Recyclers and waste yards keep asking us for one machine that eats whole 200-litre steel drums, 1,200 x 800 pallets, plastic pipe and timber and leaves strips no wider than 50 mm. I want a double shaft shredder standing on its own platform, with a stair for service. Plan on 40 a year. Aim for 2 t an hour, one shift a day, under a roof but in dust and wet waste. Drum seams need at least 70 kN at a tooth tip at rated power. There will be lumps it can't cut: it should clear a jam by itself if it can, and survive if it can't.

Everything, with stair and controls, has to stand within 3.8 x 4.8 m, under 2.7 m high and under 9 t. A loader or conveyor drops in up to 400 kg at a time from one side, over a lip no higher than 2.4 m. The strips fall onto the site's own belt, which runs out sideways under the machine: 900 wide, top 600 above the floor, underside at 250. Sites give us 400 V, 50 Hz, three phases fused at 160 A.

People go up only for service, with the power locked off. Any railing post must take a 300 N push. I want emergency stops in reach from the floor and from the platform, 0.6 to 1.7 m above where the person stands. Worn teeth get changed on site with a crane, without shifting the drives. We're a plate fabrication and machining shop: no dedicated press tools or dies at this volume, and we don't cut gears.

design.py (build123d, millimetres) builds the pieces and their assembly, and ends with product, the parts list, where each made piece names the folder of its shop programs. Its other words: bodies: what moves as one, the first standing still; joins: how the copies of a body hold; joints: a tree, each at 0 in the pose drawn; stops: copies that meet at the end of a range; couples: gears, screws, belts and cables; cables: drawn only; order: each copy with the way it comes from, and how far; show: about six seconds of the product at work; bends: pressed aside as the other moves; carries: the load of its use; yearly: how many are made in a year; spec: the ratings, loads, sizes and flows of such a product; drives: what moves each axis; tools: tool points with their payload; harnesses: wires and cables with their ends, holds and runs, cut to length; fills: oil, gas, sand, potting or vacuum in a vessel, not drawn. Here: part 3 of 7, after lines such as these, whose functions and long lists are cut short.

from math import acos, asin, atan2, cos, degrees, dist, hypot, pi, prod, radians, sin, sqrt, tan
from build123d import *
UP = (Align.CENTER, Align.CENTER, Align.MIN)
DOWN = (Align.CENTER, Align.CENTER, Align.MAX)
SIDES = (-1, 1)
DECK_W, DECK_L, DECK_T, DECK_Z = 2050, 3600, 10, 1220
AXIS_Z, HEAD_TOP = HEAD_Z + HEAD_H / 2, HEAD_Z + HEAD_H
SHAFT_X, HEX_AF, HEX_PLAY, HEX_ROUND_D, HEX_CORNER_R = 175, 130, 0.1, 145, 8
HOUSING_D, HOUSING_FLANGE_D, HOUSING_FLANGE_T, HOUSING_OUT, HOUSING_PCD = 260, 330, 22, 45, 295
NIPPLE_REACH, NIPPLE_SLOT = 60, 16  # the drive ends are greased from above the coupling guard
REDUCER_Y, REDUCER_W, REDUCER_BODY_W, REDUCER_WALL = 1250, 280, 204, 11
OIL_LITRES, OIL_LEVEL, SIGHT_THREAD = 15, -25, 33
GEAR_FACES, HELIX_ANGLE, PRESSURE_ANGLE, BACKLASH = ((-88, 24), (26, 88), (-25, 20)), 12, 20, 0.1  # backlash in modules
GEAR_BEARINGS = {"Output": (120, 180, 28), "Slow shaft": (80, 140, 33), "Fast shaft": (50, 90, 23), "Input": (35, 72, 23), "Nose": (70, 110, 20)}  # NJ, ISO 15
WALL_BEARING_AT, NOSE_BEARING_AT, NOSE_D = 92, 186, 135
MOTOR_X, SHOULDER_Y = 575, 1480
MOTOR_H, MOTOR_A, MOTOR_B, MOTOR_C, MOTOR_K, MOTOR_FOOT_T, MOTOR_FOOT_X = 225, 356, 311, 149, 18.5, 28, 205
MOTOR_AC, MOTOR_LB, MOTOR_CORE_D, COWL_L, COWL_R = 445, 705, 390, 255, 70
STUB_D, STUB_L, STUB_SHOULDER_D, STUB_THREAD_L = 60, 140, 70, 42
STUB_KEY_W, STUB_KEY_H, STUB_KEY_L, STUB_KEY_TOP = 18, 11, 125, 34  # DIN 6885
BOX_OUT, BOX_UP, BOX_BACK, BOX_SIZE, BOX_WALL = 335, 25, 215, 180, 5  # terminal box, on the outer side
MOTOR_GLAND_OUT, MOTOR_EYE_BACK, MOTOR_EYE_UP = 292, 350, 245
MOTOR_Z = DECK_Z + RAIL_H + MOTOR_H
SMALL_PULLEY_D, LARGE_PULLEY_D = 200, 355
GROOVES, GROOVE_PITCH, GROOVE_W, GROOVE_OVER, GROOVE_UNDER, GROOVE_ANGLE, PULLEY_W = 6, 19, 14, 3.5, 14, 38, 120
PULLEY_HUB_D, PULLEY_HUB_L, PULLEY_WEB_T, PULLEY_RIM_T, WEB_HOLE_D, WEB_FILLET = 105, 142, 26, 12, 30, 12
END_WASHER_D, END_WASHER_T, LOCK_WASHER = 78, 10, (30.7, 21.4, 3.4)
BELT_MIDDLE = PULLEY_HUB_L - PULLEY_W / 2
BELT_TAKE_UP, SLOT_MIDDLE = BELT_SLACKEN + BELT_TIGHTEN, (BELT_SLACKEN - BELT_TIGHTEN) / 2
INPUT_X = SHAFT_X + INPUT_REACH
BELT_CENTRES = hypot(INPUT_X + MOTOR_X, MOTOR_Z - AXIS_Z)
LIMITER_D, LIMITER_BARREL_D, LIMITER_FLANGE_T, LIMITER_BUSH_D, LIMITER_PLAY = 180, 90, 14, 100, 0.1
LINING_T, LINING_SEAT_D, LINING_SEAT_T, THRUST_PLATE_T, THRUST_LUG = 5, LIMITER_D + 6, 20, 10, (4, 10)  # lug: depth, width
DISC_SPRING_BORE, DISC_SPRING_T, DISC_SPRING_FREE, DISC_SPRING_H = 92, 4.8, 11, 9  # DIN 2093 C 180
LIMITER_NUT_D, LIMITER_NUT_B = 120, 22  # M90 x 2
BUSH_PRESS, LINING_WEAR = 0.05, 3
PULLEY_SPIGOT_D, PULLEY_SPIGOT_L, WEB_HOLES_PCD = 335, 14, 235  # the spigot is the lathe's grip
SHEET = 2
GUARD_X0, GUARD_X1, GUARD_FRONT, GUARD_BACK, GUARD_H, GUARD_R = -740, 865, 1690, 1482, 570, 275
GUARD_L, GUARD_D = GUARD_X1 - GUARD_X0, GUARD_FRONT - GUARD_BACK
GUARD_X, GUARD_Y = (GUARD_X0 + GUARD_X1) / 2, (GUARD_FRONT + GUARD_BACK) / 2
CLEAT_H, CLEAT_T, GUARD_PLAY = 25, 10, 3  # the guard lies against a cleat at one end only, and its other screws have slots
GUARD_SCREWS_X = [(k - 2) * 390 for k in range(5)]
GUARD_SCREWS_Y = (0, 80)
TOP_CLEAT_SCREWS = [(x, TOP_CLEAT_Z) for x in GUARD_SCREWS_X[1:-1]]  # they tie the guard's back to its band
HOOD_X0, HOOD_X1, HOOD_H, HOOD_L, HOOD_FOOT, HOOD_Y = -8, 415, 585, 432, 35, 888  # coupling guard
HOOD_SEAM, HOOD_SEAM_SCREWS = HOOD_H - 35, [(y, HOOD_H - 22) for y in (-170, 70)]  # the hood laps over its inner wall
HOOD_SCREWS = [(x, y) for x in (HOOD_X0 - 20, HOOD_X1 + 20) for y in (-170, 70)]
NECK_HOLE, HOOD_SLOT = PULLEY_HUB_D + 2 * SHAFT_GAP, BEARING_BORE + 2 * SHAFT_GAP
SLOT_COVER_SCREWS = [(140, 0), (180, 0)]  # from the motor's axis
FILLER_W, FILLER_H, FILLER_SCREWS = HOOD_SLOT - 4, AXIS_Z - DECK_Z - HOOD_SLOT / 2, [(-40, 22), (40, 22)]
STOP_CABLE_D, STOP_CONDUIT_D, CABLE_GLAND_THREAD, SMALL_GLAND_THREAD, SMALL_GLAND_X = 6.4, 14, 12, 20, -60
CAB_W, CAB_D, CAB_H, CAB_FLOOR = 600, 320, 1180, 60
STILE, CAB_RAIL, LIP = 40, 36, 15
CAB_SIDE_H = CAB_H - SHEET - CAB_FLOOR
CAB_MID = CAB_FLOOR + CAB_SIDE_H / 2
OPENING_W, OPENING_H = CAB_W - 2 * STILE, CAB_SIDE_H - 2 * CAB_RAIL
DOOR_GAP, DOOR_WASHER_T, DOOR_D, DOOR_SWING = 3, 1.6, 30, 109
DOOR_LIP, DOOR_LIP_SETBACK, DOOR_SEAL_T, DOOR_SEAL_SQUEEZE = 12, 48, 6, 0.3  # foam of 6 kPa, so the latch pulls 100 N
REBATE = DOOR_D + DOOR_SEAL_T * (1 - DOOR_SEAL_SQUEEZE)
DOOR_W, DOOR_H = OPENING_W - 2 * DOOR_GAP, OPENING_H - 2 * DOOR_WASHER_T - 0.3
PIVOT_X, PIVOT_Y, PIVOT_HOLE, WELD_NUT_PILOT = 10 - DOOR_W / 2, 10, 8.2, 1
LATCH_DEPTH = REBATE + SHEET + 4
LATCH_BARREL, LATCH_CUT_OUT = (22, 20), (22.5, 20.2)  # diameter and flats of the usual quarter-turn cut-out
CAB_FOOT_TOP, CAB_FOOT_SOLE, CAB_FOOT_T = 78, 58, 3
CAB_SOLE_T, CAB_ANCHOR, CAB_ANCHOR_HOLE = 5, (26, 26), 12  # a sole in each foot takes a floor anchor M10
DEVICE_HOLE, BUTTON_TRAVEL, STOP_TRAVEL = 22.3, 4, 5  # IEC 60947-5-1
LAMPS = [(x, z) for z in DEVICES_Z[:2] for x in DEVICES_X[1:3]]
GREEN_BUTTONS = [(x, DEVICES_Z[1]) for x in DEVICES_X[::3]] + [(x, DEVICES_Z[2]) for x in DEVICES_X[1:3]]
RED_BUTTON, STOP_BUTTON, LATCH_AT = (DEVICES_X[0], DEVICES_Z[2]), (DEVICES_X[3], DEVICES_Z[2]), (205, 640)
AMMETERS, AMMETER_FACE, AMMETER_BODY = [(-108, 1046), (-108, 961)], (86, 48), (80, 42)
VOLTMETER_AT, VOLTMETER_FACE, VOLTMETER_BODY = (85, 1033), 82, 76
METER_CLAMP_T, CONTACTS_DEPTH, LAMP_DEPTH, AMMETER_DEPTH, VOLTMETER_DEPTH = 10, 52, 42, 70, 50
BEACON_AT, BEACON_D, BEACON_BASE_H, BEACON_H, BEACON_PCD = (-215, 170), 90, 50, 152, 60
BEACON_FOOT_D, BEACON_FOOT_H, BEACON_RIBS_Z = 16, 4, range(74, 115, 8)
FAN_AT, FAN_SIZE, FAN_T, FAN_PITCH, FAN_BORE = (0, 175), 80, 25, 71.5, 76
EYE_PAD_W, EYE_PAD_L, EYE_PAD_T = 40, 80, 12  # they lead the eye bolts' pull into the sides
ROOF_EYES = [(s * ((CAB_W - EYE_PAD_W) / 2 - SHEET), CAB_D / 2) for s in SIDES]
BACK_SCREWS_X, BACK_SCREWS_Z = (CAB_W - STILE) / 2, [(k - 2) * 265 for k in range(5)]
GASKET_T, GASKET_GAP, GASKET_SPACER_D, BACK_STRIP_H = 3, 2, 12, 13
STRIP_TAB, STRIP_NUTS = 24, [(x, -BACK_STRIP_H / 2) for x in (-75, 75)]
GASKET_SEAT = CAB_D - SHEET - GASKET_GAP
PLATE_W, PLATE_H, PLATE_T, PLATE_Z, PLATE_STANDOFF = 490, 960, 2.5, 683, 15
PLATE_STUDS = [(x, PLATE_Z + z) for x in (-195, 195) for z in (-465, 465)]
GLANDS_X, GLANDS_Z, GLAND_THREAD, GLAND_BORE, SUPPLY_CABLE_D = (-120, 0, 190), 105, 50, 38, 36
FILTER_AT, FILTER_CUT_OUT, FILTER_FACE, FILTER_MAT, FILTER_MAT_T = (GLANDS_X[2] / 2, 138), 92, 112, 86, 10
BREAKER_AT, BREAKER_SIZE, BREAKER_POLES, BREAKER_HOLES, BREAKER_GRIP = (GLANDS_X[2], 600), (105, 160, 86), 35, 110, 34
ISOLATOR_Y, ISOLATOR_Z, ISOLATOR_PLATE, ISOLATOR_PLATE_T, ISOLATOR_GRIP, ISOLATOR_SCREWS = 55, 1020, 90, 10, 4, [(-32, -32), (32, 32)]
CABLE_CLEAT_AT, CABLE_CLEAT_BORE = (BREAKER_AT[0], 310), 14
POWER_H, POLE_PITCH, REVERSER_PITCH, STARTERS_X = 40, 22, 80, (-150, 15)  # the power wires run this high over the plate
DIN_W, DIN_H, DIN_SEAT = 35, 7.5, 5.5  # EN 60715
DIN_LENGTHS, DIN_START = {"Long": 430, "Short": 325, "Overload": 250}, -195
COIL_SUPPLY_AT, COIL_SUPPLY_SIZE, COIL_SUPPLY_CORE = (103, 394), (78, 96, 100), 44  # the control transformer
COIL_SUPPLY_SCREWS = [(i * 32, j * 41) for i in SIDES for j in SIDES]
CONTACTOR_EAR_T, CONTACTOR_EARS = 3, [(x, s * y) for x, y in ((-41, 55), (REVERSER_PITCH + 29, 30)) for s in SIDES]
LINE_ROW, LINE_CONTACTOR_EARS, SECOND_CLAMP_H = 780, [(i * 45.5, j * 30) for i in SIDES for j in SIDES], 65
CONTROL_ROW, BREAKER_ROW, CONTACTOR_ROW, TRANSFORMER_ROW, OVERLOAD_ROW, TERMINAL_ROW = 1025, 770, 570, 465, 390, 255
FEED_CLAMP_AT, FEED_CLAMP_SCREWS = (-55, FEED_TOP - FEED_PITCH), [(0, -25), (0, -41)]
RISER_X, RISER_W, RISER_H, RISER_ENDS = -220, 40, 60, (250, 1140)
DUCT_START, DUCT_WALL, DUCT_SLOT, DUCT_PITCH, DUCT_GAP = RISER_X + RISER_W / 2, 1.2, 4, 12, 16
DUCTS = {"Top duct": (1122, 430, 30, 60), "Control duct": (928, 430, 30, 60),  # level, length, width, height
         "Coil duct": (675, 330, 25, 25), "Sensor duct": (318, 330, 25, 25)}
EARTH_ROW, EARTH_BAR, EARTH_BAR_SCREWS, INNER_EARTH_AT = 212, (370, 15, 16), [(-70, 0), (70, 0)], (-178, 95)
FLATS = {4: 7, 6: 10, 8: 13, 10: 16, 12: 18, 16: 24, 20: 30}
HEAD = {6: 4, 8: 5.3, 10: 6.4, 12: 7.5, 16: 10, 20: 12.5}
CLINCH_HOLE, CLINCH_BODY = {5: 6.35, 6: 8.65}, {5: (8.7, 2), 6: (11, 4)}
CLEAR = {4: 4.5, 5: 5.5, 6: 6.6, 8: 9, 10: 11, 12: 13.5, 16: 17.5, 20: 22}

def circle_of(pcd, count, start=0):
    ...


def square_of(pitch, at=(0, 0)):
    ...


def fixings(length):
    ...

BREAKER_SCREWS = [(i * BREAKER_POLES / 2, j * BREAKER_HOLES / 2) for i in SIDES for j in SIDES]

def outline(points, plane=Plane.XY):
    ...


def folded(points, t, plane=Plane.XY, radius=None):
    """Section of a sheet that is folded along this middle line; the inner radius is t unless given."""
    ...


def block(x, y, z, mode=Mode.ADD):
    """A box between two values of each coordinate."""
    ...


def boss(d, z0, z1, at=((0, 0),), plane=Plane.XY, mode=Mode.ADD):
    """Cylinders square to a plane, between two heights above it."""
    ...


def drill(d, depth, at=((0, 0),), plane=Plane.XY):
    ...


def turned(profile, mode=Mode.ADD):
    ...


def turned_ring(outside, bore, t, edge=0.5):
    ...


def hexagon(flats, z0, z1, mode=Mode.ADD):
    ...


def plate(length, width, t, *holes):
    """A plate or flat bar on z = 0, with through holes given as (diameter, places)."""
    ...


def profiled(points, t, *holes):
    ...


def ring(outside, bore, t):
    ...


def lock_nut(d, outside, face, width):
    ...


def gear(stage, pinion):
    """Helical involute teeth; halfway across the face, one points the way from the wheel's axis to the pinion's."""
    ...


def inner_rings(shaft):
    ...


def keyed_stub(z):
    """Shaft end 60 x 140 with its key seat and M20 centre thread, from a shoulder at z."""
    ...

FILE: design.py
def lay_shaft(name, k):
    with BuildPart() as shaft:
        boss(GEAR_BEARINGS[name][0], -WALL_BEARING_AT, WALL_BEARING_AT)
        inner_rings(k)
        gear(k - 1, True)
        gear(k, False)
    return shaft.part


def make_reducer_slow_shaft():
    return lay_shaft("Slow shaft", 1)


def make_reducer_fast_shaft():
    return lay_shaft("Fast shaft", 2)


def make_reducer_input():
    with BuildPart() as shaft:
        boss(GEAR_BEARINGS["Input"][0], -WALL_BEARING_AT, WALL_BEARING_AT)
        boss(GEAR_BEARINGS["Fast shaft"][0], GEAR_FACES[2][1], WALL_BEARING_AT)
        boss(STUB_SHOULDER_D, WALL_BEARING_AT, SHOULDER_Y - REDUCER_Y)
        inner_rings(3)
        keyed_stub(SHOULDER_Y - REDUCER_Y)
        gear(2, True)
    return shaft.part


def make_sight_glass():
    with BuildPart() as sight:
        boss(SIGHT_THREAD, -12, 0)
        hexagon(40, 0, 9)
        drill(SIGHT_THREAD - 8, 2, plane=Plane.XY.offset(9))
        boss(SIGHT_THREAD - 8, -12, 4, mode=Mode.SUBTRACT)
    return sight.part


def make_breather():
    with BuildPart() as breather:
        turned([(0, -14), (20, -14), (20, 0), (26, 0), (26, 26), (40, 28), (40, 46), (30, 53), (0, 53)])
    return breather.part


def make_oil_plug():
    with BuildPart() as plug:
        turned([(0, -10), (20, -10), (20, 0), (32, 0), (32, 3), (0, 3)])
        hexagon(24, 3, 12)
    return plug.part


MOTOR_GLAND_SEAT = Plane((-MOTOR_GLAND_OUT, BOX_UP - BOX_SIZE / 2, -BOX_BACK), x_dir=(1, 0, 0), z_dir=(0, -1, 0))
MOTOR_EYE_SEAT = Plane((0, MOTOR_EYE_UP, -MOTOR_EYE_BACK), x_dir=(1, 0, 0), z_dir=(0, 1, 0))
MOTOR_FEET = [(s * MOTOR_A / 2, z) for s in SIDES for z in (MOTOR_C, MOTOR_C + MOTOR_B)]


def make_motor_housing():
    """The shaft runs along z with its shoulder at the origin; y is up."""
    front, back, sole = -62, COWL_L - MOTOR_LB, Plane((0, -MOTOR_H, 0), x_dir=(1, 0, 0), z_dir=(0, 1, 0))
    box_y, box_z = (BOX_UP - BOX_SIZE / 2, BOX_UP + BOX_SIZE / 2), (-BOX_BACK - BOX_SIZE / 2, -BOX_BACK + BOX_SIZE / 2)
    with BuildPart() as housing:
        turned([(0, -1), (170, -1), (178, -22), (380, -30), (420, -42), (420, front), (MOTOR_CORE_D, front), (MOTOR_CORE_D, back - 80), (0, back - 80)])
        with BuildSketch(Plane.XY.offset(front - 10)):
            with PolarLocations(MOTOR_AC / 2 - 18, 48, 3.75):
                Rectangle(35, 7)
        extrude(amount=back - front + 10)  # cooling fins
        for s in SIDES:  # feet and their ribs
            block((s * 125, s * MOTOR_FOOT_X), (-MOTOR_H, MOTOR_FOOT_T - MOTOR_H), (30 - MOTOR_C, -MOTOR_C - MOTOR_B - 30))
            for z in (-MOTOR_C - 45, -MOTOR_C - MOTOR_B / 2, 45 - MOTOR_C - MOTOR_B):
                rib = [(s * 125, MOTOR_FOOT_T - MOTOR_H), (s * MOTOR_FOOT_X, MOTOR_FOOT_T - MOTOR_H), (s * 170, -80), (s * 125, -80)]
                extrude(outline(rib, Plane.XY.offset(z)), 10, both=True)
        boss(MOTOR_K, 0, MOTOR_FOOT_T, MOTOR_FEET, sole, Mode.SUBTRACT)
        boss(50, -60, 0, plane=MOTOR_EYE_SEAT)
        drill(20, 36, plane=MOTOR_EYE_SEAT)
        block((-BOX_OUT + 8, -150), box_y, box_z)  # terminal box and its lid
        with BuildSketch(Plane.YZ.offset(-BOX_OUT)):
            with Locations((BOX_UP, -BOX_BACK)):
                RectangleRounded(BOX_SIZE + 6, BOX_SIZE + 6, 8)
        extrude(amount=8)
        boss(11, -BOX_OUT - 4, -BOX_OUT, square_of(BOX_SIZE - 20, (BOX_UP, -BOX_BACK)), Plane.YZ)
        block((8 - BOX_OUT, -230), (box_y[0] + BOX_WALL, box_y[1] - BOX_WALL), (box_z[0] + BOX_WALL, box_z[1] - BOX_WALL), Mode.SUBTRACT)
        block((-MOTOR_GLAND_OUT - 15, -230), (box_y[1] - 45, box_y[1] - 15), (box_z[0] + 20, box_z[1] - 20))  # terminal block
        drill(GLAND_THREAD, BOX_WALL, plane=MOTOR_GLAND_SEAT)
        boss(STUB_SHOULDER_D + 0.2, back - 80, 0, mode=Mode.SUBTRACT)
        boss(251, -440, -160, mode=Mode.SUBTRACT)  # the rotor's room
    return housing.part


def make_motor_cowl():
    with BuildPart() as cowl:
        with BuildSketch(Plane.XZ) as section:
            for wall, mode in ((0, Mode.ADD), (3, Mode.SUBTRACT)):
                with Locations((0, COWL_L - MOTOR_LB)):
                    RectangleRounded(MOTOR_AC - 2 * wall, 2 * (COWL_L - wall), COWL_R - wall, mode=mode)
            with Locations((0, -MOTOR_LB)):
                Rectangle(MOTOR_AC, COWL_L, align=Align.MIN, mode=Mode.INTERSECT)
        revolve(axis=Axis.Z)
        with BuildSketch(Plane.XY.offset(-MOTOR_LB)):  # air grille
            for r in range(145, 40, -16):
                Circle(r)
                Circle(r - 8, mode=Mode.SUBTRACT)
            with PolarLocations(0, 6, angular_range=180):
                Rectangle(MOTOR_AC, 7, mode=Mode.SUBTRACT)
        extrude(amount=3, mode=Mode.SUBTRACT)
        for x, y in circle_of(MOTOR_AC, 4, 45):  # heads of the cowl's screws
            boss(14, -1, 5, plane=Plane((x, y, COWL_L - MOTOR_LB - 20), z_dir=(x, y, 0)))
    return cowl.part


def make_motor_shaft():
    with BuildPart() as shaft:
        boss(STUB_SHOULDER_D, 60 - MOTOR_LB, 0)
        boss(250, -439.8, -160.2)  # rotor
        with Locations((0, 0, 105 - MOTOR_LB)):
            with PolarLocations(100, 7):
                Box(140, 4, 80)  # fan
        keyed_stub(0)
    return shaft.part


def groove_width(over):
    """Of an SPB groove, this far outside the datum line."""
    return GROOVE_W + 2 * over * tan(radians(GROOVE_ANGLE / 2))


GROOVES_Z = [(k - (GROOVES - 1) / 2) * GROOVE_PITCH for k in range(GROOVES)]
PULLEY_NECK, PULLEY_KEYWAY_TOP = PULLEY_HUB_L - PULLEY_W, STUB_KEY_TOP + 0.4
RIM_INSIDE = LARGE_PULLEY_D - 2 * (GROOVE_UNDER + PULLEY_RIM_T)
WEB_FACES, LINING_SEATS = ([BELT_MIDDLE + s * t / 2 for s in SIDES] for t in (PULLEY_WEB_T, LINING_SEAT_T))
SPIGOT_END, LIMITER_FLANGE_AT, THRUST_PLATE_AT = PULLEY_NECK - PULLEY_SPIGOT_L, LINING_SEATS[0] - LINING_T, LINING_SEATS[1] + LINING_T
DISC_SPRING_AT = THRUST_PLATE_AT + THRUST_PLATE_T


def pulley_section(d):
    """The neck only spaces the pulley from the shaft's shoulder, and is bored clear."""
    rim = d + 2 * GROOVE_OVER
    return [(STUB_D, PULLEY_NECK), (STUB_D + 1, PULLEY_NECK - 2), (STUB_D + 1, 0, chamfer, 1), (PULLEY_HUB_D, 0, chamfer, 1),
            (PULLEY_HUB_D, PULLEY_NECK, fillet, 1.5),
            (rim, PULLEY_NECK, chamfer, 1), (rim, PULLEY_HUB_L, chamfer, 1), (STUB_D, PULLEY_HUB_L, chamfer, 1)]


def slipping_pulley_section():
    """It has no hub: its web runs on the limiter's bush, between the linings."""
    rim, (back, front) = LARGE_PULLEY_D + 2 * GROOVE_OVER, LINING_SEATS
    return [(LIMITER_BUSH_D, back, chamfer, 1), (LINING_SEAT_D, back, fillet, 1), (LINING_SEAT_D, SPIGOT_END), (PULLEY_SPIGOT_D, SPIGOT_END, chamfer, 1),
            (PULLEY_SPIGOT_D, PULLEY_NECK, fillet, 1.5), (rim, PULLEY_NECK, chamfer, 1), (rim, PULLEY_HUB_L, chamfer, 1),
            (LINING_SEAT_D, PULLEY_HUB_L), (LINING_SEAT_D, front, fillet, 1), (LIMITER_BUSH_D, front, chamfer, 1)]


def web_recesses():
    """The cast hollows on both sides of the large pulley's web and its six holes, with their draft."""
    depth = PULLEY_W / 2 + PULLEY_SPIGOT_L
    draft = 2 * depth * tan(radians(2))
    with BuildPart() as hollow:
        for s, web in zip(SIDES, WEB_FACES):
            turned([(0, web + s * depth), (0, web), (RIM_INSIDE - draft, web, fillet, WEB_FILLET), (RIM_INSIDE, web + s * depth)])
        with Locations(*[(x, y, WEB_FACES[0]) for x, y in circle_of(WEB_HOLES_PCD, 6)]):
            Cone(WEB_HOLE_D / 2 + 2, WEB_HOLE_D / 2, PULLEY_WEB_T, align=UP)
    return hollow.part


def belt_grooves(d):
    for z in GROOVES_Z:
        turned([(d + 2 * over, BELT_MIDDLE + z + s * groove_width(over) / 2)
                for s, over in ((-1, GROOVE_OVER), (-1, -GROOVE_UNDER), (1, -GROOVE_UNDER), (1, GROOVE_OVER))], Mode.SUBTRACT)


def stub_keyway():  # DIN 6885, 18 x 11
    block((0, PULLEY_KEYWAY_TOP), (-STUB_KEY_W / 2, STUB_KEY_W / 2), (0, PULLEY_HUB_L), Mode.SUBTRACT)


def make_motor_pulley():
    with BuildPart() as wheel:
        turned(pulley_section(SMALL_PULLEY_D))
        belt_grooves(SMALL_PULLEY_D)
        stub_keyway()
    return wheel.part


def make_reducer_pulley():
    with BuildPart() as wheel:
        turned(slipping_pulley_section())
        belt_grooves(LARGE_PULLEY_D)
        add(web_recesses(), mode=Mode.SUBTRACT)
    return wheel.part


def thrust_lugs(z0, z1, play=0, mode=Mode.ADD):
    """They keep the thrust plate turning with the hub."""
    depth, width = (size + play for size in THRUST_LUG)
    for s in SIDES:
        block((-width / 2, width / 2), (s * (LIMITER_BARREL_D / 2 - depth), s * LIMITER_BUSH_D / 2), (z0, z1), mode)


def make_limiter_hub():
    back = LIMITER_FLANGE_AT - LIMITER_FLANGE_T
    with BuildPart() as hub:
        turned([(STUB_D, 0, chamfer, 1), (PULLEY_HUB_D, 0, chamfer, 1), (PULLEY_HUB_D, back, fillet, 3), (LIMITER_D, back, chamfer, 1),
                (LIMITER_D, LIMITER_FLANGE_AT), (LIMITER_BARREL_D, LIMITER_FLANGE_AT), (LIMITER_BARREL_D, PULLEY_HUB_L, chamfer, 1.5),
                (STUB_D, PULLEY_HUB_L, chamfer, 1)])
        stub_keyway()
        thrust_lugs(LINING_SEATS[1], PULLEY_HUB_L, LIMITER_PLAY, Mode.SUBTRACT)
    return hub.part


def make_limiter_bush():
    """It ends short of the thrust plate by what the linings may wear."""
    return ring(LIMITER_BUSH_D - LIMITER_PLAY, LIMITER_BARREL_D - BUSH_PRESS, THRUST_PLATE_AT - LIMITER_FLANGE_AT - LINING_WEAR)


def make_limiter_lining():
    return ring(LIMITER_D, LIMITER_BUSH_D + LIMITER_PLAY, LINING_T)


def make_limiter_thrust_plate():
    with BuildPart() as disc:
        add(ring(LIMITER_D + 4, LIMITER_BARREL_D + 2 * LIMITER_PLAY, THRUST_PLATE_T))
        thrust_lugs(0, THRUST_PLATE_T)
    return disc.part


def make_limiter_disc_spring():
    """As the nut holds it, 2 under its free height."""
    with BuildPart() as spring:
        turned([(LIMITER_D, 0), (LIMITER_D, DISC_SPRING_T), (DISC_SPRING_BORE + 3, DISC_SPRING_H), (DISC_SPRING_BORE, DISC_SPRING_H),
                (DISC_SPRING_BORE, DISC_SPRING_H - DISC_SPRING_T), (LIMITER_D - 3, 0)])
    return spring.part


def make_limiter_nut():
    return lock_nut(LIMITER_BARREL_D, LIMITER_NUT_D, LIMITER_NUT_D - 12, LIMITER_NUT_B)


def make_end_washer():
    return turned_ring(END_WASHER_D, CLEAR[20], END_WASHER_T, 1)


def make_lock_washer():  # the pair is drawn as one plain ring
    return ring(*LOCK_WASHER)


def make_belt():
    """Six ribs under one band; the motor pulley turns about z."""
    r1, r2 = SMALL_PULLEY_D / 2, LARGE_PULLEY_D / 2
    a = asin((r1 - r2) / BELT_CENTRES)
    top1, top2 = (r1 * sin(a), r1 * cos(a)), (BELT_CENTRES + r2 * sin(a), r2 * cos(a))
    ribs = [(over, z + s * groove_width(over) / 2) for z in GROOVES_Z for s, over in ((-1, 4.5), (-1, -9.5), (1, -9.5), (1, 4.5))]
    with BuildPart() as belt:
        with BuildLine() as datum:
            Line(top1, top2)
            ThreePointArc(top2, (BELT_CENTRES + r2, 0), (top2[0], -top2[1]))
            Line((top2[0], -top2[1]), (top1[0], -top1[1]))
            ThreePointArc((top1[0], -top1[1]), (-r1, 0), top1)
        across = Plane((*top1, 0), x_dir=(sin(a), cos(a), 0), z_dir=(cos(a), -sin(a), 0))
        sweep(outline([*ribs, (7, ribs[-1][1]), (7, ribs[0][1])], across), path=datum.wire())
    return belt.part


# ---------------------------------------------------------------- guards

def guard_plate(inset, more_screws=(), *holes):
    with BuildPart() as sheet:
        with BuildSketch() as face:
            Rectangle(GUARD_L - 2 * inset, GUARD_H - inset, align=(Align.CENTER, Align.MIN))
            fillet(face.vertices().group_by(Axis.Y)[-1], GUARD_R - inset)
            with Locations(*[(x, CLEAT_H / 2) for x in GUARD_SCREWS_X], *more_screws):
                SlotCenterToCenter(GUARD_PLAY, CLEAR[8], mode=Mode.SUBTRACT)
        extrude(amount=SHEET)
        for d, places in holes:
            drill(d, SHEET, places, Plane.XY.offset(SHEET))
    return sheet.part


def make_top_cleat():
    return plate(2 * (TOP_CLEAT_SCREWS[-1][0] + CLEAT_H), CLEAT_H, CLEAT_T, (8, [(x, 0) for x, _ in TOP_CLEAT_SCREWS]))  # M8


def make_guard_front():
    return guard_plate(0)


def make_guard_back():
    x, z = -MOTOR_X - GUARD_X, MOTOR_Z - DECK_Z
    with BuildPart() as back:
        add(guard_plate(SHEET + GUARD_PLAY, TOP_CLEAT_SCREWS, (NECK_HOLE, [(INPUT_X - GUARD_X, AXIS_Z - DECK_Z)]),
                        (CLINCH_HOLE[6], [(x + u, z + v) for u, v in SLOT_COVER_SCREWS])))
        with BuildSketch():
            with Locations((x + SLOT_MIDDLE, z)):
                SlotCenterToCenter(BELT_TAKE_UP, NECK_HOLE)
        extrude(amount=SHEET, mode=Mode.SUBTRACT)
    return back.part


def make_slot_cover():
    """Is set with the motor, and closes the guard's slot round the pulley's neck."""
    (first, _), (last, _) = SLOT_COVER_SCREWS
    with BuildPart() as cover:
        with BuildSketch():
            with Locations((60, 0)):
                SlotOverall(350, NECK_HOLE + 30)
            Circle(NECK_HOLE / 2, mode=Mode.SUBTRACT)
            with Locations(((first + last) / 2 - SLOT_MIDDLE, 0)):
                SlotCenterToCenter(last - first + BELT_TAKE_UP, CLEAR[6], mode=Mode.SUBTRACT)
        extrude(amount=SHEET)
    return cover.part


def make_guard_band():
    x, top, width = (GUARD_L - SHEET) / 2, GUARD_H - SHEET / 2, GUARD_D - SHEET
    with BuildPart() as band:
        extrude(folded([(-x, 0), (-x, top), (x, top), (x, 0)], SHEET, radius=GUARD_R - SHEET), width, dir=(0, 0, 1))
        boss(CLEAR[8], -GUARD_L, GUARD_L, [(CLEAT_H / 2, GUARD_D / 2 - y) for y in GUARD_SCREWS_Y], Plane.YZ, Mode.SUBTRACT)
    return band.part

def make_coupling_guard():
    """Is lifted off its inner wall and drawn out sideways, under the hopper."""
    mid = SHEET / 2
    left, right, top = HOOD_X0 + mid, HOOD_X1 - mid, HOOD_H - mid
    with BuildPart() as hood:
        extrude(folded([(left, HOOD_SEAM), (left, top), (right, top), (right, mid), (HOOD_X1 + HOOD_FOOT, mid)], SHEET, Plane.XZ), HOOD_L / 2, both=True)
        drill(CLEAR[8], SHEET, HOOD_SCREWS[2:], Plane.XY.offset(SHEET))
        drill(CLEAR[6], SHEET, HOOD_SEAM_SCREWS, Plane.YZ.offset(HOOD_X0 + SHEET))
        with BuildSketch(Plane.XY.offset(HOOD_H)):  # round the grease nipple's extension
            with Locations((SHAFT_X, HOOD_L / 2)):
                SlotCenterToCenter(HOUSING_FLANGE_T, NIPPLE_SLOT, rotation=90)
        extrude(amount=-SHEET, mode=Mode.SUBTRACT)
    return hood.part


def make_coupling_guard_wall():
    """The hood's inner side; it stays on the deck with the end."""
    mid, face = SHEET / 2, HOOD_X0 + 2 * SHEET
    with BuildPart() as wall:
        extrude(folded([(HOOD_X0 - HOOD_FOOT, mid), (face - mid, mid), (face - mid, HOOD_H - 3 * SHEET)], SHEET, Plane.XZ), HOOD_L / 2, both=True)
        drill(CLEAR[8], SHEET, HOOD_SCREWS[:2], Plane.XY.offset(SHEET))
        drill(CLINCH_HOLE[6], SHEET, HOOD_SEAM_SCREWS, Plane.YZ.offset(face))
        block((HOOD_X0 - HOOD_FOOT, face), (HOOD_L / 2 - 100, HOOD_L / 2), (0, 3 * SHEET), Mode.SUBTRACT)  # clears the other shaft's bearing
    return wall.part


def make_coupling_guard_end():
    """Drops over the reducer's shaft."""
    with BuildPart() as end:
        with BuildSketch() as face:
            with Locations((HOOD_X0, 0)):
                Rectangle(HOOD_X1 - HOOD_X0, HOOD_H, align=Align.MIN)
            fillet(face.vertices().group_by(Axis.Y)[-1], 2 * SHEET)
            with Locations((SHAFT_X, 0)):
                SlotCenterToCenter(2 * (AXIS_Z - DECK_Z), HOOD_SLOT, rotation=90, mode=Mode.SUBTRACT)
        extrude(amount=SHEET)
    return end.part


def make_coupling_guard_filler():
    """Stays on the deck and closes the end's slot under the shaft."""
    mid = SHEET / 2
    with BuildPart() as filler:
        extrude(folded([(mid, FILLER_H), (mid, mid), (HOOD_FOOT, mid)], SHEET, Plane.YZ), FILLER_W / 2, both=True)
        drill(CLEAR[8], SHEET, FILLER_SCREWS, Plane.XY.offset(SHEET))
    return filler.part


# ---------------------------------------------------------------- cabinet

def make_cabinet_side():
    """Drawn on the right; it is turned over to make the left."""
    mid = SHEET / 2
    inner, outer, lip, back = OPENING_W / 2 + mid, CAB_W / 2 - mid, REBATE + mid, GASKET_SEAT - mid
    with BuildPart() as side:
        section = folded([(OPENING_W / 2 - LIP, lip), (inner, lip), (inner, mid), (outer, mid), (outer, back), (OPENING_W / 2, back)], SHEET)
        extrude(section, CAB_SIDE_H / 2, both=True)
        drill(CLINCH_HOLE[6], SHEET, [(BACK_SCREWS_X, z) for z in BACK_SCREWS_Z], Plane.XZ.offset(SHEET - GASKET_SEAT))  # clinch nuts M6
    return side.part


ISOLATOR_SEAT = Plane((CAB_W / 2, ISOLATOR_Y, ISOLATOR_Z - CAB_MID), x_dir=(0, 1, 0), z_dir=(1, 0, 0))


def make_cabinet_switch_side():
    with BuildPart() as side:
        add(make_cabinet_side())
        drill(DEVICE_HOLE, SHEET, plane=ISOLATOR_SEAT)  # for the main switch
        drill(CLEAR[6], SHEET, ISOLATOR_SCREWS, ISOLATOR_SEAT)
    return side.part


def make_back_strip():
    with BuildPart() as strip:
        Box(OPENING_W, BACK_STRIP_H, SHEET, align=UP)
        boss(STRIP_TAB, 0, SHEET, STRIP_NUTS)
        drill(CLINCH_HOLE[6], SHEET, STRIP_NUTS, Plane.XY.offset(SHEET))
    return strip.part


def door_rail(pivot_x):
    """The edge of the door opening lies on z = 0."""
    mid = SHEET / 2
    with BuildPart() as rail:
        extrude(folded([(mid, CAB_RAIL), (mid, mid), (REBATE + mid, mid), (REBATE + mid, -LIP)], SHEET, Plane.YZ), OPENING_W / 2, both=True)
        for s in SIDES:
            block((s * (OPENING_W / 2 - LIP), s * OPENING_W / 2), (REBATE - 2 * SHEET, REBATE + SHEET), (-LIP, SHEET), Mode.SUBTRACT)
        drill(PIVOT_HOLE, SHEET, [(pivot_x, PIVOT_Y)], Plane.XY.offset(SHEET))
    return rail.part


def make_cabinet_rail():
    return door_rail(PIVOT_X)


def make_cabinet_sill():
    return door_rail(-PIVOT_X)


def make_cabinet_floor():
    return plate(CAB_W, CAB_D, SHEET)


BEACON_SCREWS = circle_of(BEACON_PCD, 3, 90)


def make_cabinet_roof():
    small = [(BEACON_AT[0] + x, BEACON_AT[1] + y) for x, y in BEACON_SCREWS] + square_of(FAN_PITCH, FAN_AT)
    return profiled([(-CAB_W / 2, 0), (CAB_W / 2, 0), (CAB_W / 2, CAB_D), (-CAB_W / 2, CAB_D)], SHEET,
                    (CLEAR[8], ROOF_EYES), (CLEAR[4], small), (12, [BEACON_AT]), (FAN_BORE, [FAN_AT]))


def make_eye_pad():
    return plate(EYE_PAD_W, EYE_PAD_L, EYE_PAD_T, (8, [(0, 0)]))  # M8


STRIP_SCREWS = [(x, CAB_MID + s * (CAB_SIDE_H / 2 - BACK_STRIP_H)) for s in SIDES for x, _ in STRIP_NUTS]
BACK_SCREWS = [(s * BACK_SCREWS_X, CAB_MID + z) for s in SIDES for z in BACK_SCREWS_Z] + STRIP_SCREWS


def make_cabinet_back():
    with BuildPart() as back:
        block((-CAB_W / 2, CAB_W / 2), (CAB_FLOOR, CAB_H - SHEET), (-SHEET, 0))
        drill(CLEAR[6], SHEET, BACK_SCREWS)
        drill(GLAND_THREAD + 0.3, SHEET, [(x, GLANDS_Z) for x in GLANDS_X])
        drill(SMALL_GLAND_THREAD + 0.3, SHEET, [(SMALL_GLAND_X, GLANDS_Z)])
        with BuildSketch():  # air inlet
            with Locations(FILTER_AT):
                Rectangle(FILTER_CUT_OUT, FILTER_CUT_OUT)
        extrude(amount=-SHEET, mode=Mode.SUBTRACT)
    return back.part


def make_back_gasket():
    with BuildPart() as gasket:
        with BuildSketch():
            with Locations((0, CAB_MID)):
                RectangleRounded(CAB_W - 4 * SHEET, CAB_SIDE_H - 1, 3)
                RectangleRounded(OPENING_W + 10, CAB_SIDE_H - 2 * BACK_STRIP_H, 3, mode=Mode.SUBTRACT)
            with Locations(*STRIP_SCREWS):
                Circle(STRIP_TAB / 2)
        extrude(amount=-GASKET_T)
        drill(GASKET_SPACER_D, GASKET_T, BACK_SCREWS)
    return gasket.part


def make_gasket_spacer():
    """The back's screws clamp on these, and the foam keeps its squeeze."""
    return ring(GASKET_SPACER_D, 6.4, GASKET_GAP)


def make_cabinet_foot():
    mid, height = CAB_FOOT_T / 2, CAB_FLOOR - SHEET
    with BuildPart() as foot:
        extrude(folded([(CAB_FOOT_TOP, mid), (mid, mid), (mid, CAB_FOOT_TOP)], CAB_FOOT_T), height, dir=(0, 0, 1))
        for plane in (Plane.XZ, Plane.YZ):
            extrude(outline([(CAB_FOOT_SOLE, 0), (CAB_FOOT_TOP, 0), (CAB_FOOT_TOP, height)], plane), 2 * CAB_FOOT_T, both=True, mode=Mode.SUBTRACT)
    return foot.part


def make_cabinet_sole():
    """About the foot's outer corner."""
    heel, bend, toe, tip = CAB_FOOT_T, 2 * CAB_FOOT_T, CAB_FOOT_SOLE, CAB_FOOT_SOLE / 2
    return profiled([(bend, heel), (toe, heel), (toe, tip), (tip, toe), (heel, toe), (heel, bend)], CAB_SOLE_T, (CAB_ANCHOR_HOLE, [CAB_ANCHOR]))


def door_section(size, plane):
    mid = SHEET / 2
    edge = [(size / 2 - DOOR_LIP, mid - DOOR_D), (size / 2 - mid, mid - DOOR_D), (size / 2 - mid, -mid)]
    return Pos(0, CAB_MID) * folded(edge + [(-u, z) for u, z in edge[::-1]], SHEET, plane)


def four_flats(d, flats):
    with BuildSketch() as section:
        Circle(d / 2)
        Rectangle(flats, flats, mode=Mode.INTERSECT)
    return section.sketch


def make_door():
    """A pan with its face on z = 0 and lips that bear on the seal; y is the height above the floor."""
    # The slits at its corners are welded shut before coating, and are drawn as folded
    bend, lip_end = 2 * SHEET, DOOR_W / 2 - DOOR_LIP_SETBACK
    with BuildPart() as door:
        extrude(door_section(DOOR_H, Plane.YZ), DOOR_W / 2 - bend, both=True)
        for s in SIDES:  # the short lips stop clear of the punch that folds the long edges
            block((s * lip_end, s * DOOR_W / 2), (0, CAB_H), (-DOOR_D, bend + 1 - DOOR_D), Mode.SUBTRACT)
            for way in SIDES:
                block((s * (lip_end + SHEET), s * (DOOR_W / 2 - bend)), (CAB_MID + way * (DOOR_H / 2 - SHEET), CAB_MID + way * DOOR_H / 2), (-DOOR_D, -bend))
        extrude(door_section(DOOR_W, Plane.XZ), DOOR_H / 2 - bend, both=True)
        drill(DEVICE_HOLE, SHEET, [*LAMPS, *GREEN_BUTTONS, RED_BUTTON, STOP_BUTTON])
        extrude(Pos(*LATCH_AT) * four_flats(*LATCH_CUT_OUT), -SHEET, mode=Mode.SUBTRACT)
        with BuildSketch():
            with Locations(*AMMETERS):
                Rectangle(AMMETER_BODY[0] + 1.8, AMMETER_BODY[1] + 0.6)
            with Locations(VOLTMETER_AT):
                Rectangle(VOLTMETER_BODY + 1.8, VOLTMETER_BODY + 0.6)
        extrude(amount=-SHEET, mode=Mode.SUBTRACT)
        boss(PIVOT_HOLE, -CAB_H, 0, [(PIVOT_X, -PIVOT_Y)], Plane.XZ, Mode.SUBTRACT)
    return door.part


def make_door_seal():  # four lengths butted at the corners, drawn as one frame
    with BuildPart() as seal:
        with BuildSketch():
            Rectangle(OPENING_W - 2 * SHEET, OPENING_H - 2 * SHEET)
            Rectangle(OPENING_W - 2 * LIP, OPENING_H - 2 * LIP, mode=Mode.SUBTRACT)
        extrude(amount=DOOR_SEAL_T)  # before the door squeezes it
    return seal.part


def make_door_pivot():
    with BuildPart() as pivot:
        turned([(0, -9), (6, -9, chamfer, 0.5), (6, -WELD_NUT_PILOT), (8, -WELD_NUT_PILOT), (8, 5), (0, 5)])
        hexagon(FLATS[6], 5, 5 + HEAD[6])
    return pivot.part


def make_door_washer():
    return ring(16, 8.4, DOOR_WASHER_T)


def make_latch_case():
    with BuildPart() as case:
        with BuildSketch():
            with Locations((0, -25)):
                RectangleRounded(27, 86, 4)
        extrude(amount=4)
        extrude(four_flats(*LATCH_BARREL), 0.2 - REBATE - SHEET)  # its flats keep it from turning in the door
        boss(12.2, -REBATE - SHEET, 4, mode=Mode.SUBTRACT)
    return case.part


def make_latch_nut():
    with BuildPart() as nut:
        hexagon(27, -SHEET - 5, -SHEET)
        drill(LATCH_BARREL[0], SHEET + 5)
    return nut.part


def make_latch_handle():
    with BuildPart() as handle:
        with BuildSketch(Plane.XY.offset(4.1)):
            with Locations((0, -25)):
                RectangleRounded(19, 76, 4)
        extrude(amount=6)
        boss(14, 10, 11, [(0, -50)])  # lock cylinder and its keyway
        block((-1, 1), (-54, -46), (6, 11), Mode.SUBTRACT)
        boss(12, -REBATE - SHEET, 5)
        block((-4, 4), (-4, 4), (0.2 - LATCH_DEPTH, 0))
        boss(5, -LATCH_DEPTH, 12 - LATCH_DEPTH, mode=Mode.SUBTRACT)
    return handle.part


def make_latch_cam():
    with BuildPart() as cam:
        with BuildSketch(Plane.XY.offset(-REBATE - SHEET)):
            Circle(10)
            Rectangle(48, 20, align=(Align.MIN, Align.CENTER))
            Rectangle(8, 8, mode=Mode.SUBTRACT)
        extrude(amount=REBATE + SHEET - LATCH_DEPTH)
        for s in SIDES:  # ramps that draw the door onto its seal
            ramp = [(s * 2, -REBATE - SHEET), (s * 10, -REBATE - SHEET), (s * 10, 0.5 - LATCH_DEPTH)]
            extrude(outline(ramp, Plane.YZ.offset(25)), 25, dir=(1, 0, 0), mode=Mode.SUBTRACT)
    return cam.part


def make_device_nut():
    with BuildPart() as nut:
        with BuildSketch(Plane.XY.offset(-SHEET)):
            Circle(14)
            with PolarLocations(14, 12):
                Circle(1, mode=Mode.SUBTRACT)
            Circle(11, mode=Mode.SUBTRACT)
        extrude(amount=-5)
    return nut.part


def make_button_barrel():
    with BuildPart() as barrel:
        turned([(0, -18), (22, -18), (22, 0), (29.5, 0), (29.5, 9), (25, 11), (22.8, 11), (22.8, 1.2), (0, 1.2)])
    return barrel.part


def make_green_button():
    with BuildPart() as button:
        boss(22.5, 5.2, 12)
        fillet(button.edges().sort_by(Axis.Z)[-1], 0.8)
    return button.part


def make_red_button():
    return make_green_button()


def make_contact_block():
    with BuildPart() as contacts:
        block((-15, 15), (-20, 20), (-24, -14))
        boss(22, -18, -14, mode=Mode.SUBTRACT)
        block((-10, 10), (-19, 19), (-CONTACTS_DEPTH, -24))
        wire_entries("Contact block")
    return contacts.part


def make_stop_barrel():
    with BuildPart() as barrel:
        turned([(0, -18), (22, -18), (22, 0), (29.5, 0), (29.5, 10), (27.5, 11), (18.3, 11), (18.3, 2), (0, 2)])
    return barrel.part


def make_stop_head():
    with BuildPart() as head:
        boss(38, 17, 30)
        fillet(head.edges().sort_by(Axis.Z)[-1], 8)
        boss(18, 7, 17)
    return head.part


def make_stop_contacts():
    return make_contact_block()


def make_signal_lamp():
    with BuildPart() as lamp:
        turned([(0, -LAMP_DEPTH), (22, -LAMP_DEPTH), (22, 0), (29, 0), (29, 3), (27, 3), (27, 12), (0, 12)])
        fillet(lamp.edges().filter_by(GeomType.CIRCLE).sort_by(Axis.Z)[-1], 4)
        wire_entries("Signal lamp")
    return lamp.part


def meter_case(name, face, body, depth, window, window_y):
    with BuildPart() as case:
        Box(*face, 8, align=UP)
        chamfer(case.edges().group_by(Axis.Z)[-1], 1)
        Box(*body, depth, align=DOWN)
        Box(body[0] + 1.6, body[1], SHEET, align=DOWN)
        edge, catch = body[0] / 2, -SHEET - METER_CLAMP_T
        teeth = [(edge + 0.8, catch), (edge + 0.8, catch - 2), (edge, catch - 6)]  # the clamping frame snaps over these
        extrude(outline(teeth + [(-x, z) for x, z in teeth[::-1]], Plane.XZ), body[1] / 2 - 4, both=True)
        with Locations((0, window_y, 8)):
            Box(*window, 3, align=DOWN, mode=Mode.SUBTRACT)
        wire_entries(name)
    return case.part


def meter_clamp(body):
    with BuildPart() as clamp:
        with BuildSketch(Plane.XY.offset(-SHEET)):
            Rectangle(body[0] + 8, body[1] + 8)
            Rectangle(*body, mode=Mode.SUBTRACT)
        extrude(amount=-METER_CLAMP_T)
    return clamp.part


AMMETER_WINDOW, VOLTMETER_WINDOW, VOLTMETER_WINDOW_Y = (68, 30), (78, 52), 13


def make_ammeter():
    with BuildPart() as meter:
        add(meter_case("Ammeter", AMMETER_FACE, AMMETER_BODY, AMMETER_DEPTH, AMMETER_WINDOW, 0))
        chamfer(meter.faces().sort_by(Axis.Z)[-1].inner_wires()[0].edges(), 0.9)  # bezel round the window
    return meter.part


def make_ammeter_window():
    return plate(*AMMETER_WINDOW, 2)


def make_ammeter_clamp():
    return meter_clamp(AMMETER_BODY)


def make_voltmeter():
    return meter_case("Voltmeter", (VOLTMETER_FACE,) * 2, (VOLTMETER_BODY,) * 2, VOLTMETER_DEPTH, VOLTMETER_WINDOW, VOLTMETER_WINDOW_Y)


def make_voltmeter_dial():
    with BuildPart() as dial:
        Box(*VOLTMETER_WINDOW, 3, align=UP)
        with BuildSketch(Plane.XY.offset(3)):  # ticks and needle
            with Locations((0, -24)):
                with PolarLocations(40, 11, 45, 90, endpoint=True):
                    Rectangle(6, 0.8)
                with PolarLocations(18, 1, 135):
                    Rectangle(34, 0.8)
        extrude(amount=-0.4, mode=Mode.SUBTRACT)
    return dial.part


def make_voltmeter_clamp():
    return meter_clamp((VOLTMETER_BODY,) * 2)


def make_beacon_base():
    with BuildPart() as base:
        turned([(0, 0), (24, 0), (24, BEACON_FOOT_H), (BEACON_D - 8, BEACON_FOOT_H), (BEACON_D - 2, 10), (BEACON_D, BEACON_BASE_H), (24, BEACON_BASE_H),
                (24, BEACON_BASE_H + 55), (0, BEACON_BASE_H + 60)])
        boss(BEACON_FOOT_D, 0, BEACON_FOOT_H, BEACON_SCREWS)
        boss(4, 0, 12, BEACON_SCREWS, mode=Mode.SUBTRACT)
    return base.part


def make_beacon_dome():
    with BuildPart() as dome:
        for wall, mode in ((0, Mode.ADD), (2.5, Mode.SUBTRACT)):
            with BuildSketch(Plane.XZ) as section:
                r, top = BEACON_D / 2 - wall, BEACON_H - wall
                Polygon((0, BEACON_BASE_H), (r, BEACON_BASE_H), (r - 3, top), (0, top), align=None)
                fillet(section.vertices().sort_by_distance((r, top, 0))[0], 24 - wall)
            revolve(axis=Axis.Z, mode=mode)
        for z in BEACON_RIBS_Z:  # lens ribs
            turned([(BEACON_D - 5, z - 3), (BEACON_D, z), (BEACON_D - 5, z + 3)])
    return dome.part


def make_fan():  # its wheel is drawn fast to its frame
    with BuildPart() as fan:
        with BuildSketch():
            RectangleRounded(FAN_SIZE, FAN_SIZE, 4)
            Circle(FAN_BORE / 2, mode=Mode.SUBTRACT)
        extrude(amount=-FAN_T)
        drill(4.3, FAN_T, square_of(FAN_PITCH))
        boss(45, 3 - FAN_T, 0)
        with PolarLocations(30, 3):
            Box(18, 4, 4, align=DOWN)  # struts
        with Locations((0, 0, -FAN_T / 2)):
            with PolarLocations(27, 5):
                Box(16, 1.5, 20, rotation=(45, 0, 0))  # blades
    return fan.part


def make_fan_grille():
    with BuildPart() as grille:
        with BuildSketch():
            for r in range(42, 10, -7):
                Circle(r)
                Circle(r - 2, mode=Mode.SUBTRACT)
            for turn in (-45, 45):
                SlotCenterToCenter(hypot(FAN_PITCH, FAN_PITCH), 3, rotation=turn)
            with Locations((0, 0), *square_of(FAN_PITCH)):
                Circle(5)
        extrude(amount=3)
        drill(CLEAR[4], 3, square_of(FAN_PITCH), Plane.XY.offset(3))
    return grille.part


def make_inlet_grille():
    body = FILTER_CUT_OUT - 0.4
    with BuildPart() as grille:
        with BuildSketch():
            RectangleRounded(FILTER_FACE, FILTER_FACE, 5)
        extrude(amount=5)
        Box(body, body, FILTER_MAT_T + 2, align=DOWN)
        Box(FILTER_MAT, FILTER_MAT, FILTER_MAT_T, align=DOWN, mode=Mode.SUBTRACT)
        with GridLocations(0, 10.5, 1, 8):
            Box(FILTER_MAT - 4, 7.5, 4 * FILTER_MAT_T, mode=Mode.SUBTRACT)  # louvres
        for s in SIDES:  # barbs
            extrude(outline([(s * body / 2, -SHEET), (s * (body / 2 + 0.8), -SHEET), (s * body / 2, -FILTER_MAT_T)], Plane.XZ), 10, both=True)
    return grille.part


def make_filter_mat():
    return plate(FILTER_MAT, FILTER_MAT, FILTER_MAT_T)


DIN_RAILS = {CONTROL_ROW: "Long", OVERLOAD_ROW: "Overload"} | dict.fromkeys((BREAKER_ROW, TRANSFORMER_ROW, TERMINAL_ROW), "Short")
DIN_SCREWS = [(DIN_START + DIN_LENGTHS[kind] / 2 + x, z) for z, kind in DIN_RAILS.items() for x in fixings(DIN_LENGTHS[kind])]
RISER_L = RISER_ENDS[1] - RISER_ENDS[0]
DUCT_SCREWS = [(DUCT_START + length / 2 + x, z) for z, length, *_ in DUCTS.values() for x in fixings(length)]
DUCT_SCREWS += [(RISER_X, sum(RISER_ENDS) / 2 + z) for z in fixings(RISER_L)]
CONTACTOR_SCREWS = [(x + u, CONTACTOR_ROW + v) for x in STARTERS_X for u, v in CONTACTOR_EARS]
CONTACTOR_SCREWS += [(BREAKER_AT[0] + u, LINE_ROW + v) for u, v in LINE_CONTACTOR_EARS]
CONTACTOR_SCREWS += [(COIL_SUPPLY_AT[0] + u, COIL_SUPPLY_AT[1] + v) for u, v in COIL_SUPPLY_SCREWS]
EARTH_SCREWS = [(x, EARTH_ROW) for x, _ in EARTH_BAR_SCREWS]
CABLE_CLEAT_SCREWS = [(s * BREAKER_POLES / 2, 0) for s in SIDES]
LONG_SCREWS = [(x + u, z + v) for (x, z), screws in ((BREAKER_AT, BREAKER_SCREWS), (CABLE_CLEAT_AT, CABLE_CLEAT_SCREWS), (FEED_CLAMP_AT, FEED_CLAMP_SCREWS))
               for u, v in screws]
PLATE_THREADS = DIN_SCREWS + DUCT_SCREWS + CONTACTOR_SCREWS + LONG_SCREWS + EARTH_SCREWS


def make_mounting_plate():
    with BuildPart() as sheet:
        block((-PLATE_W / 2, PLATE_W / 2), (PLATE_Z - PLATE_H / 2, PLATE_Z + PLATE_H / 2), (-PLATE_T, 0))
        drill(CLEAR[8], PLATE_T, PLATE_STUDS)
        drill(CLINCH_HOLE[5], PLATE_T, PLATE_THREADS)
        drill(STRIP_TAB + 4, PLATE_T, STRIP_SCREWS)  # to pass the upper strip's tabs
    return sheet.part


def make_plate_stud():
    with BuildPart() as stud:
        boss(11, 0, 3)  # weld collar
        boss(8, 3, 30)
    return stud.part


def make_plate_spacer():
    return ring(18, 12, PLATE_STANDOFF)


def din_rail(length):
    half = [(13.5, 0), (13.5, DIN_H - 1), (DIN_W / 2, DIN_H - 1), (DIN_W / 2, DIN_H), (12.5, DIN_H), (12.5, 1)]
    with BuildPart() as rail:
        extrude(outline(half + [(-y, z) for y, z in half[::-1]], Plane.YZ), length / 2, both=True)
        drill(CLEAR[5], 1, [(x, 0) for x in fixings(length)], Plane.XY.offset(1))
    return rail.part


def make_long_din_rail():
    return din_rail(DIN_LENGTHS["Long"])


def make_short_din_rail():
    return din_rail(DIN_LENGTHS["Short"])


def make_overload_din_rail():
    return din_rail(DIN_LENGTHS["Overload"])


def terminals(pins, x, y, z, pitch=5, d=3, out=None, along=(1, 0, 0)):
    """A row of wire entries; they open toward the device's nearer end unless out says otherwise."""
    pins = pins.split()
    places = {pin: tuple(Vector(x, y, z) + Vector(along) * (k - (len(pins) - 1) / 2) * pitch) for k, pin in enumerate(pins)}
    return [{"pins": places, "at": (x, y, z), "d": d, "out": out or (0, 1 if y > 0 else -1, 0), "along": along}]


def poles(pins, y, pitch=POLE_PITCH, d=10, x=0, height=POWER_H):
    return [row for k, pin in enumerate(pins.split()) for row in terminals(pin, x + (k - 1) * pitch, y, height, d=d)]


def rear_terminals(pins, depth, pitch=5):
    return terminals(pins, 0, 0, -depth, pitch, out=(0, 0, -1))


# Rail devices: width, height, depth, height of the nose, depth of the shoulders
RAIL_DEVICES = {"Motor breaker": (81, 86, 68, 45, 50), "Control breaker": (35.6, 86, 68, 45, 44), "Power supply": (40, 110, 113, 90, 100),
                "Reversing contactor": (70, 140, 152, 84, 106), "Current transformer": (30, 40, 52, 30, 22), "Overload relay": (70, 80, 120, 50, 90),
                "Controller": (110, 100, 75, 70, 55), "Safety relay": (45, 100, 115, 80, 95), "Current relay": (22.5, 90, 100, 60, 75),
                "Thermistor relay": (22.5, 90, 100, 60, 75), "Distribution block": (36, 60, 36, 30, 30), "Power terminal": (16, 60, 60, 36, 50),
                "Line contactor": (105, 150, 120, 84, 90), "Relay module": (45, 90, 85, 60, 60),
                "Control terminal": (5.2, 48, 42, 30, 32), "End stop": (6, 44, 30, 20, 24)}
RAIL_LIFT = DIN_H - DIN_SEAT
EARTH_WAYS = {"back": INNER_EARTH_AT[0], "F": -158, "R": -25, "body": 88, "supply": 128}  # one clamp for each earth wire
TERMINALS = {
    "Main breaker": poles("5 3 1", -80, BREAKER_POLES, 15)
    + [row for pin, y in (("2c", 60), ("4c", 73)) for row in terminals(pin, -BREAKER_SIZE[0] / 2, y, POWER_H + RAIL_LIFT, d=7, out=(-1, 0, 0), along=(0, 1, 0))],
    "Line contactor": poles("6a 4a 2a", 75, BREAKER_POLES)
    + poles("6b 4b 2b", 75, BREAKER_POLES, height=SECOND_CLAMP_H) + terminals("A1 A2 21 22", 18, 75, 14),
    "Earth bar": [row for pin, x in EARTH_WAYS.items() for row in terminals(pin, x, -EARTH_BAR[1] / 2, EARTH_BAR[2] / 2, d=10)]
    + terminals("1 2 3 4 5", 108, EARTH_BAR[1] / 2, 12, 6, 4),
    "Motor breaker": poles("1 3 5", 43, 27) + poles("2 4 6", -43, 27),
    "Control breaker": poles("1 3", -43, 18, 7, 9) + terminals("2 4", 0, 43, 18, 18, 7),
    "Power supply": terminals("L1 L2 PE P M", 0, -55, 18, 7, 4),
    "Reversing contactor": poles("1 3 5", 70) + poles("2 4 6", -70) + terminals("AF AR A2 21F 22F 21R 22R", REVERSER_PITCH - 15, 70, 18),
    "Current transformer": terminals("S1 S2", 15, 0, 14, 8, out=(1, 0, 0), along=(0, 1, 0)),
    "Overload relay": poles("1 3 5", 40) + poles("2 4 6", -40) + terminals("95 96", -11, -40, 16),
    "Controller": terminals("L M 1M I1 I2", -35, 50, 30) + terminals("I3 I4 I5 I6 I7", 0, 50, 30) + terminals("I8 I9 I10 I11 I12", 35, 50, 30)
    + terminals("1L Q1 Q2 Q3 Q4", -25, -50, 30) + terminals("3L Q9", 0, -50, 30) + terminals("2L Q5 Q6 Q7 Q8", 25, -50, 30),
    "Safety relay": terminals("S11 S12 S21 S22 S33 S34", 0, 50, 30, 6) + terminals("A1 A2 33 34 13 14 23 24", 0, -50, 30),
    "Relay module": terminals("I1 I2 I3 I4 I5 M", 0, 45, 30, 6) + terminals("C1 1 2 3 4 C2 5", 0, -45, 30),
    "Control transformer": [row for pins, x in (("L1 L2", -15), ("PE E", 0), ("N L", 15)) for row in terminals(pins, x, -COIL_SUPPLY_SIZE[1] / 2, 18, 6, 4)],
    "Current relay": terminals("A1 A2 14", 0, 45, 30) + terminals("11 B1 B2", 0, -45, 30),
    "Thermistor relay": terminals("A1 A2 14", 0, 45, 30) + terminals("11 T1 T2", 0, -45, 30),
    "Distribution block": terminals("1 2 3 4 5 6", 0, 30, 26) + terminals("7 8 9 10 11 12", 0, -30, 26),
    "Power terminal": terminals("1", 0, 30, POWER_H, d=11) + terminals("2", 0, -30, POWER_H, d=11),
    "Control terminal": terminals("1", 0, 24, 20, d=4) + terminals("2", 0, -24, 20, d=4),
    "Contact block": rear_terminals("13 14 21 22", CONTACTS_DEPTH), "Stop contacts": rear_terminals("11 12 21 22", CONTACTS_DEPTH),
    "Signal lamp": rear_terminals("X1 X2", LAMP_DEPTH, 8), "Ammeter": rear_terminals("S1 S2 P M", AMMETER_DEPTH, 8),
    "Voltmeter": rear_terminals("1 2", VOLTMETER_DEPTH, 14)}
# Switchgear: its rail, and each device's tag with its place along it; F is the front drive and R the rear one
TERMINAL_STRIPS = dict(zip("FR", STARTERS_X))
CONTROL_TERMINALS = list(zip(STARTERS_X, (("XFT1", "XFT2", "XD1", "XD2", "XD3", "XD4"), ("XRT1", "XRT2"))))  # thermistors, and the deck's stop
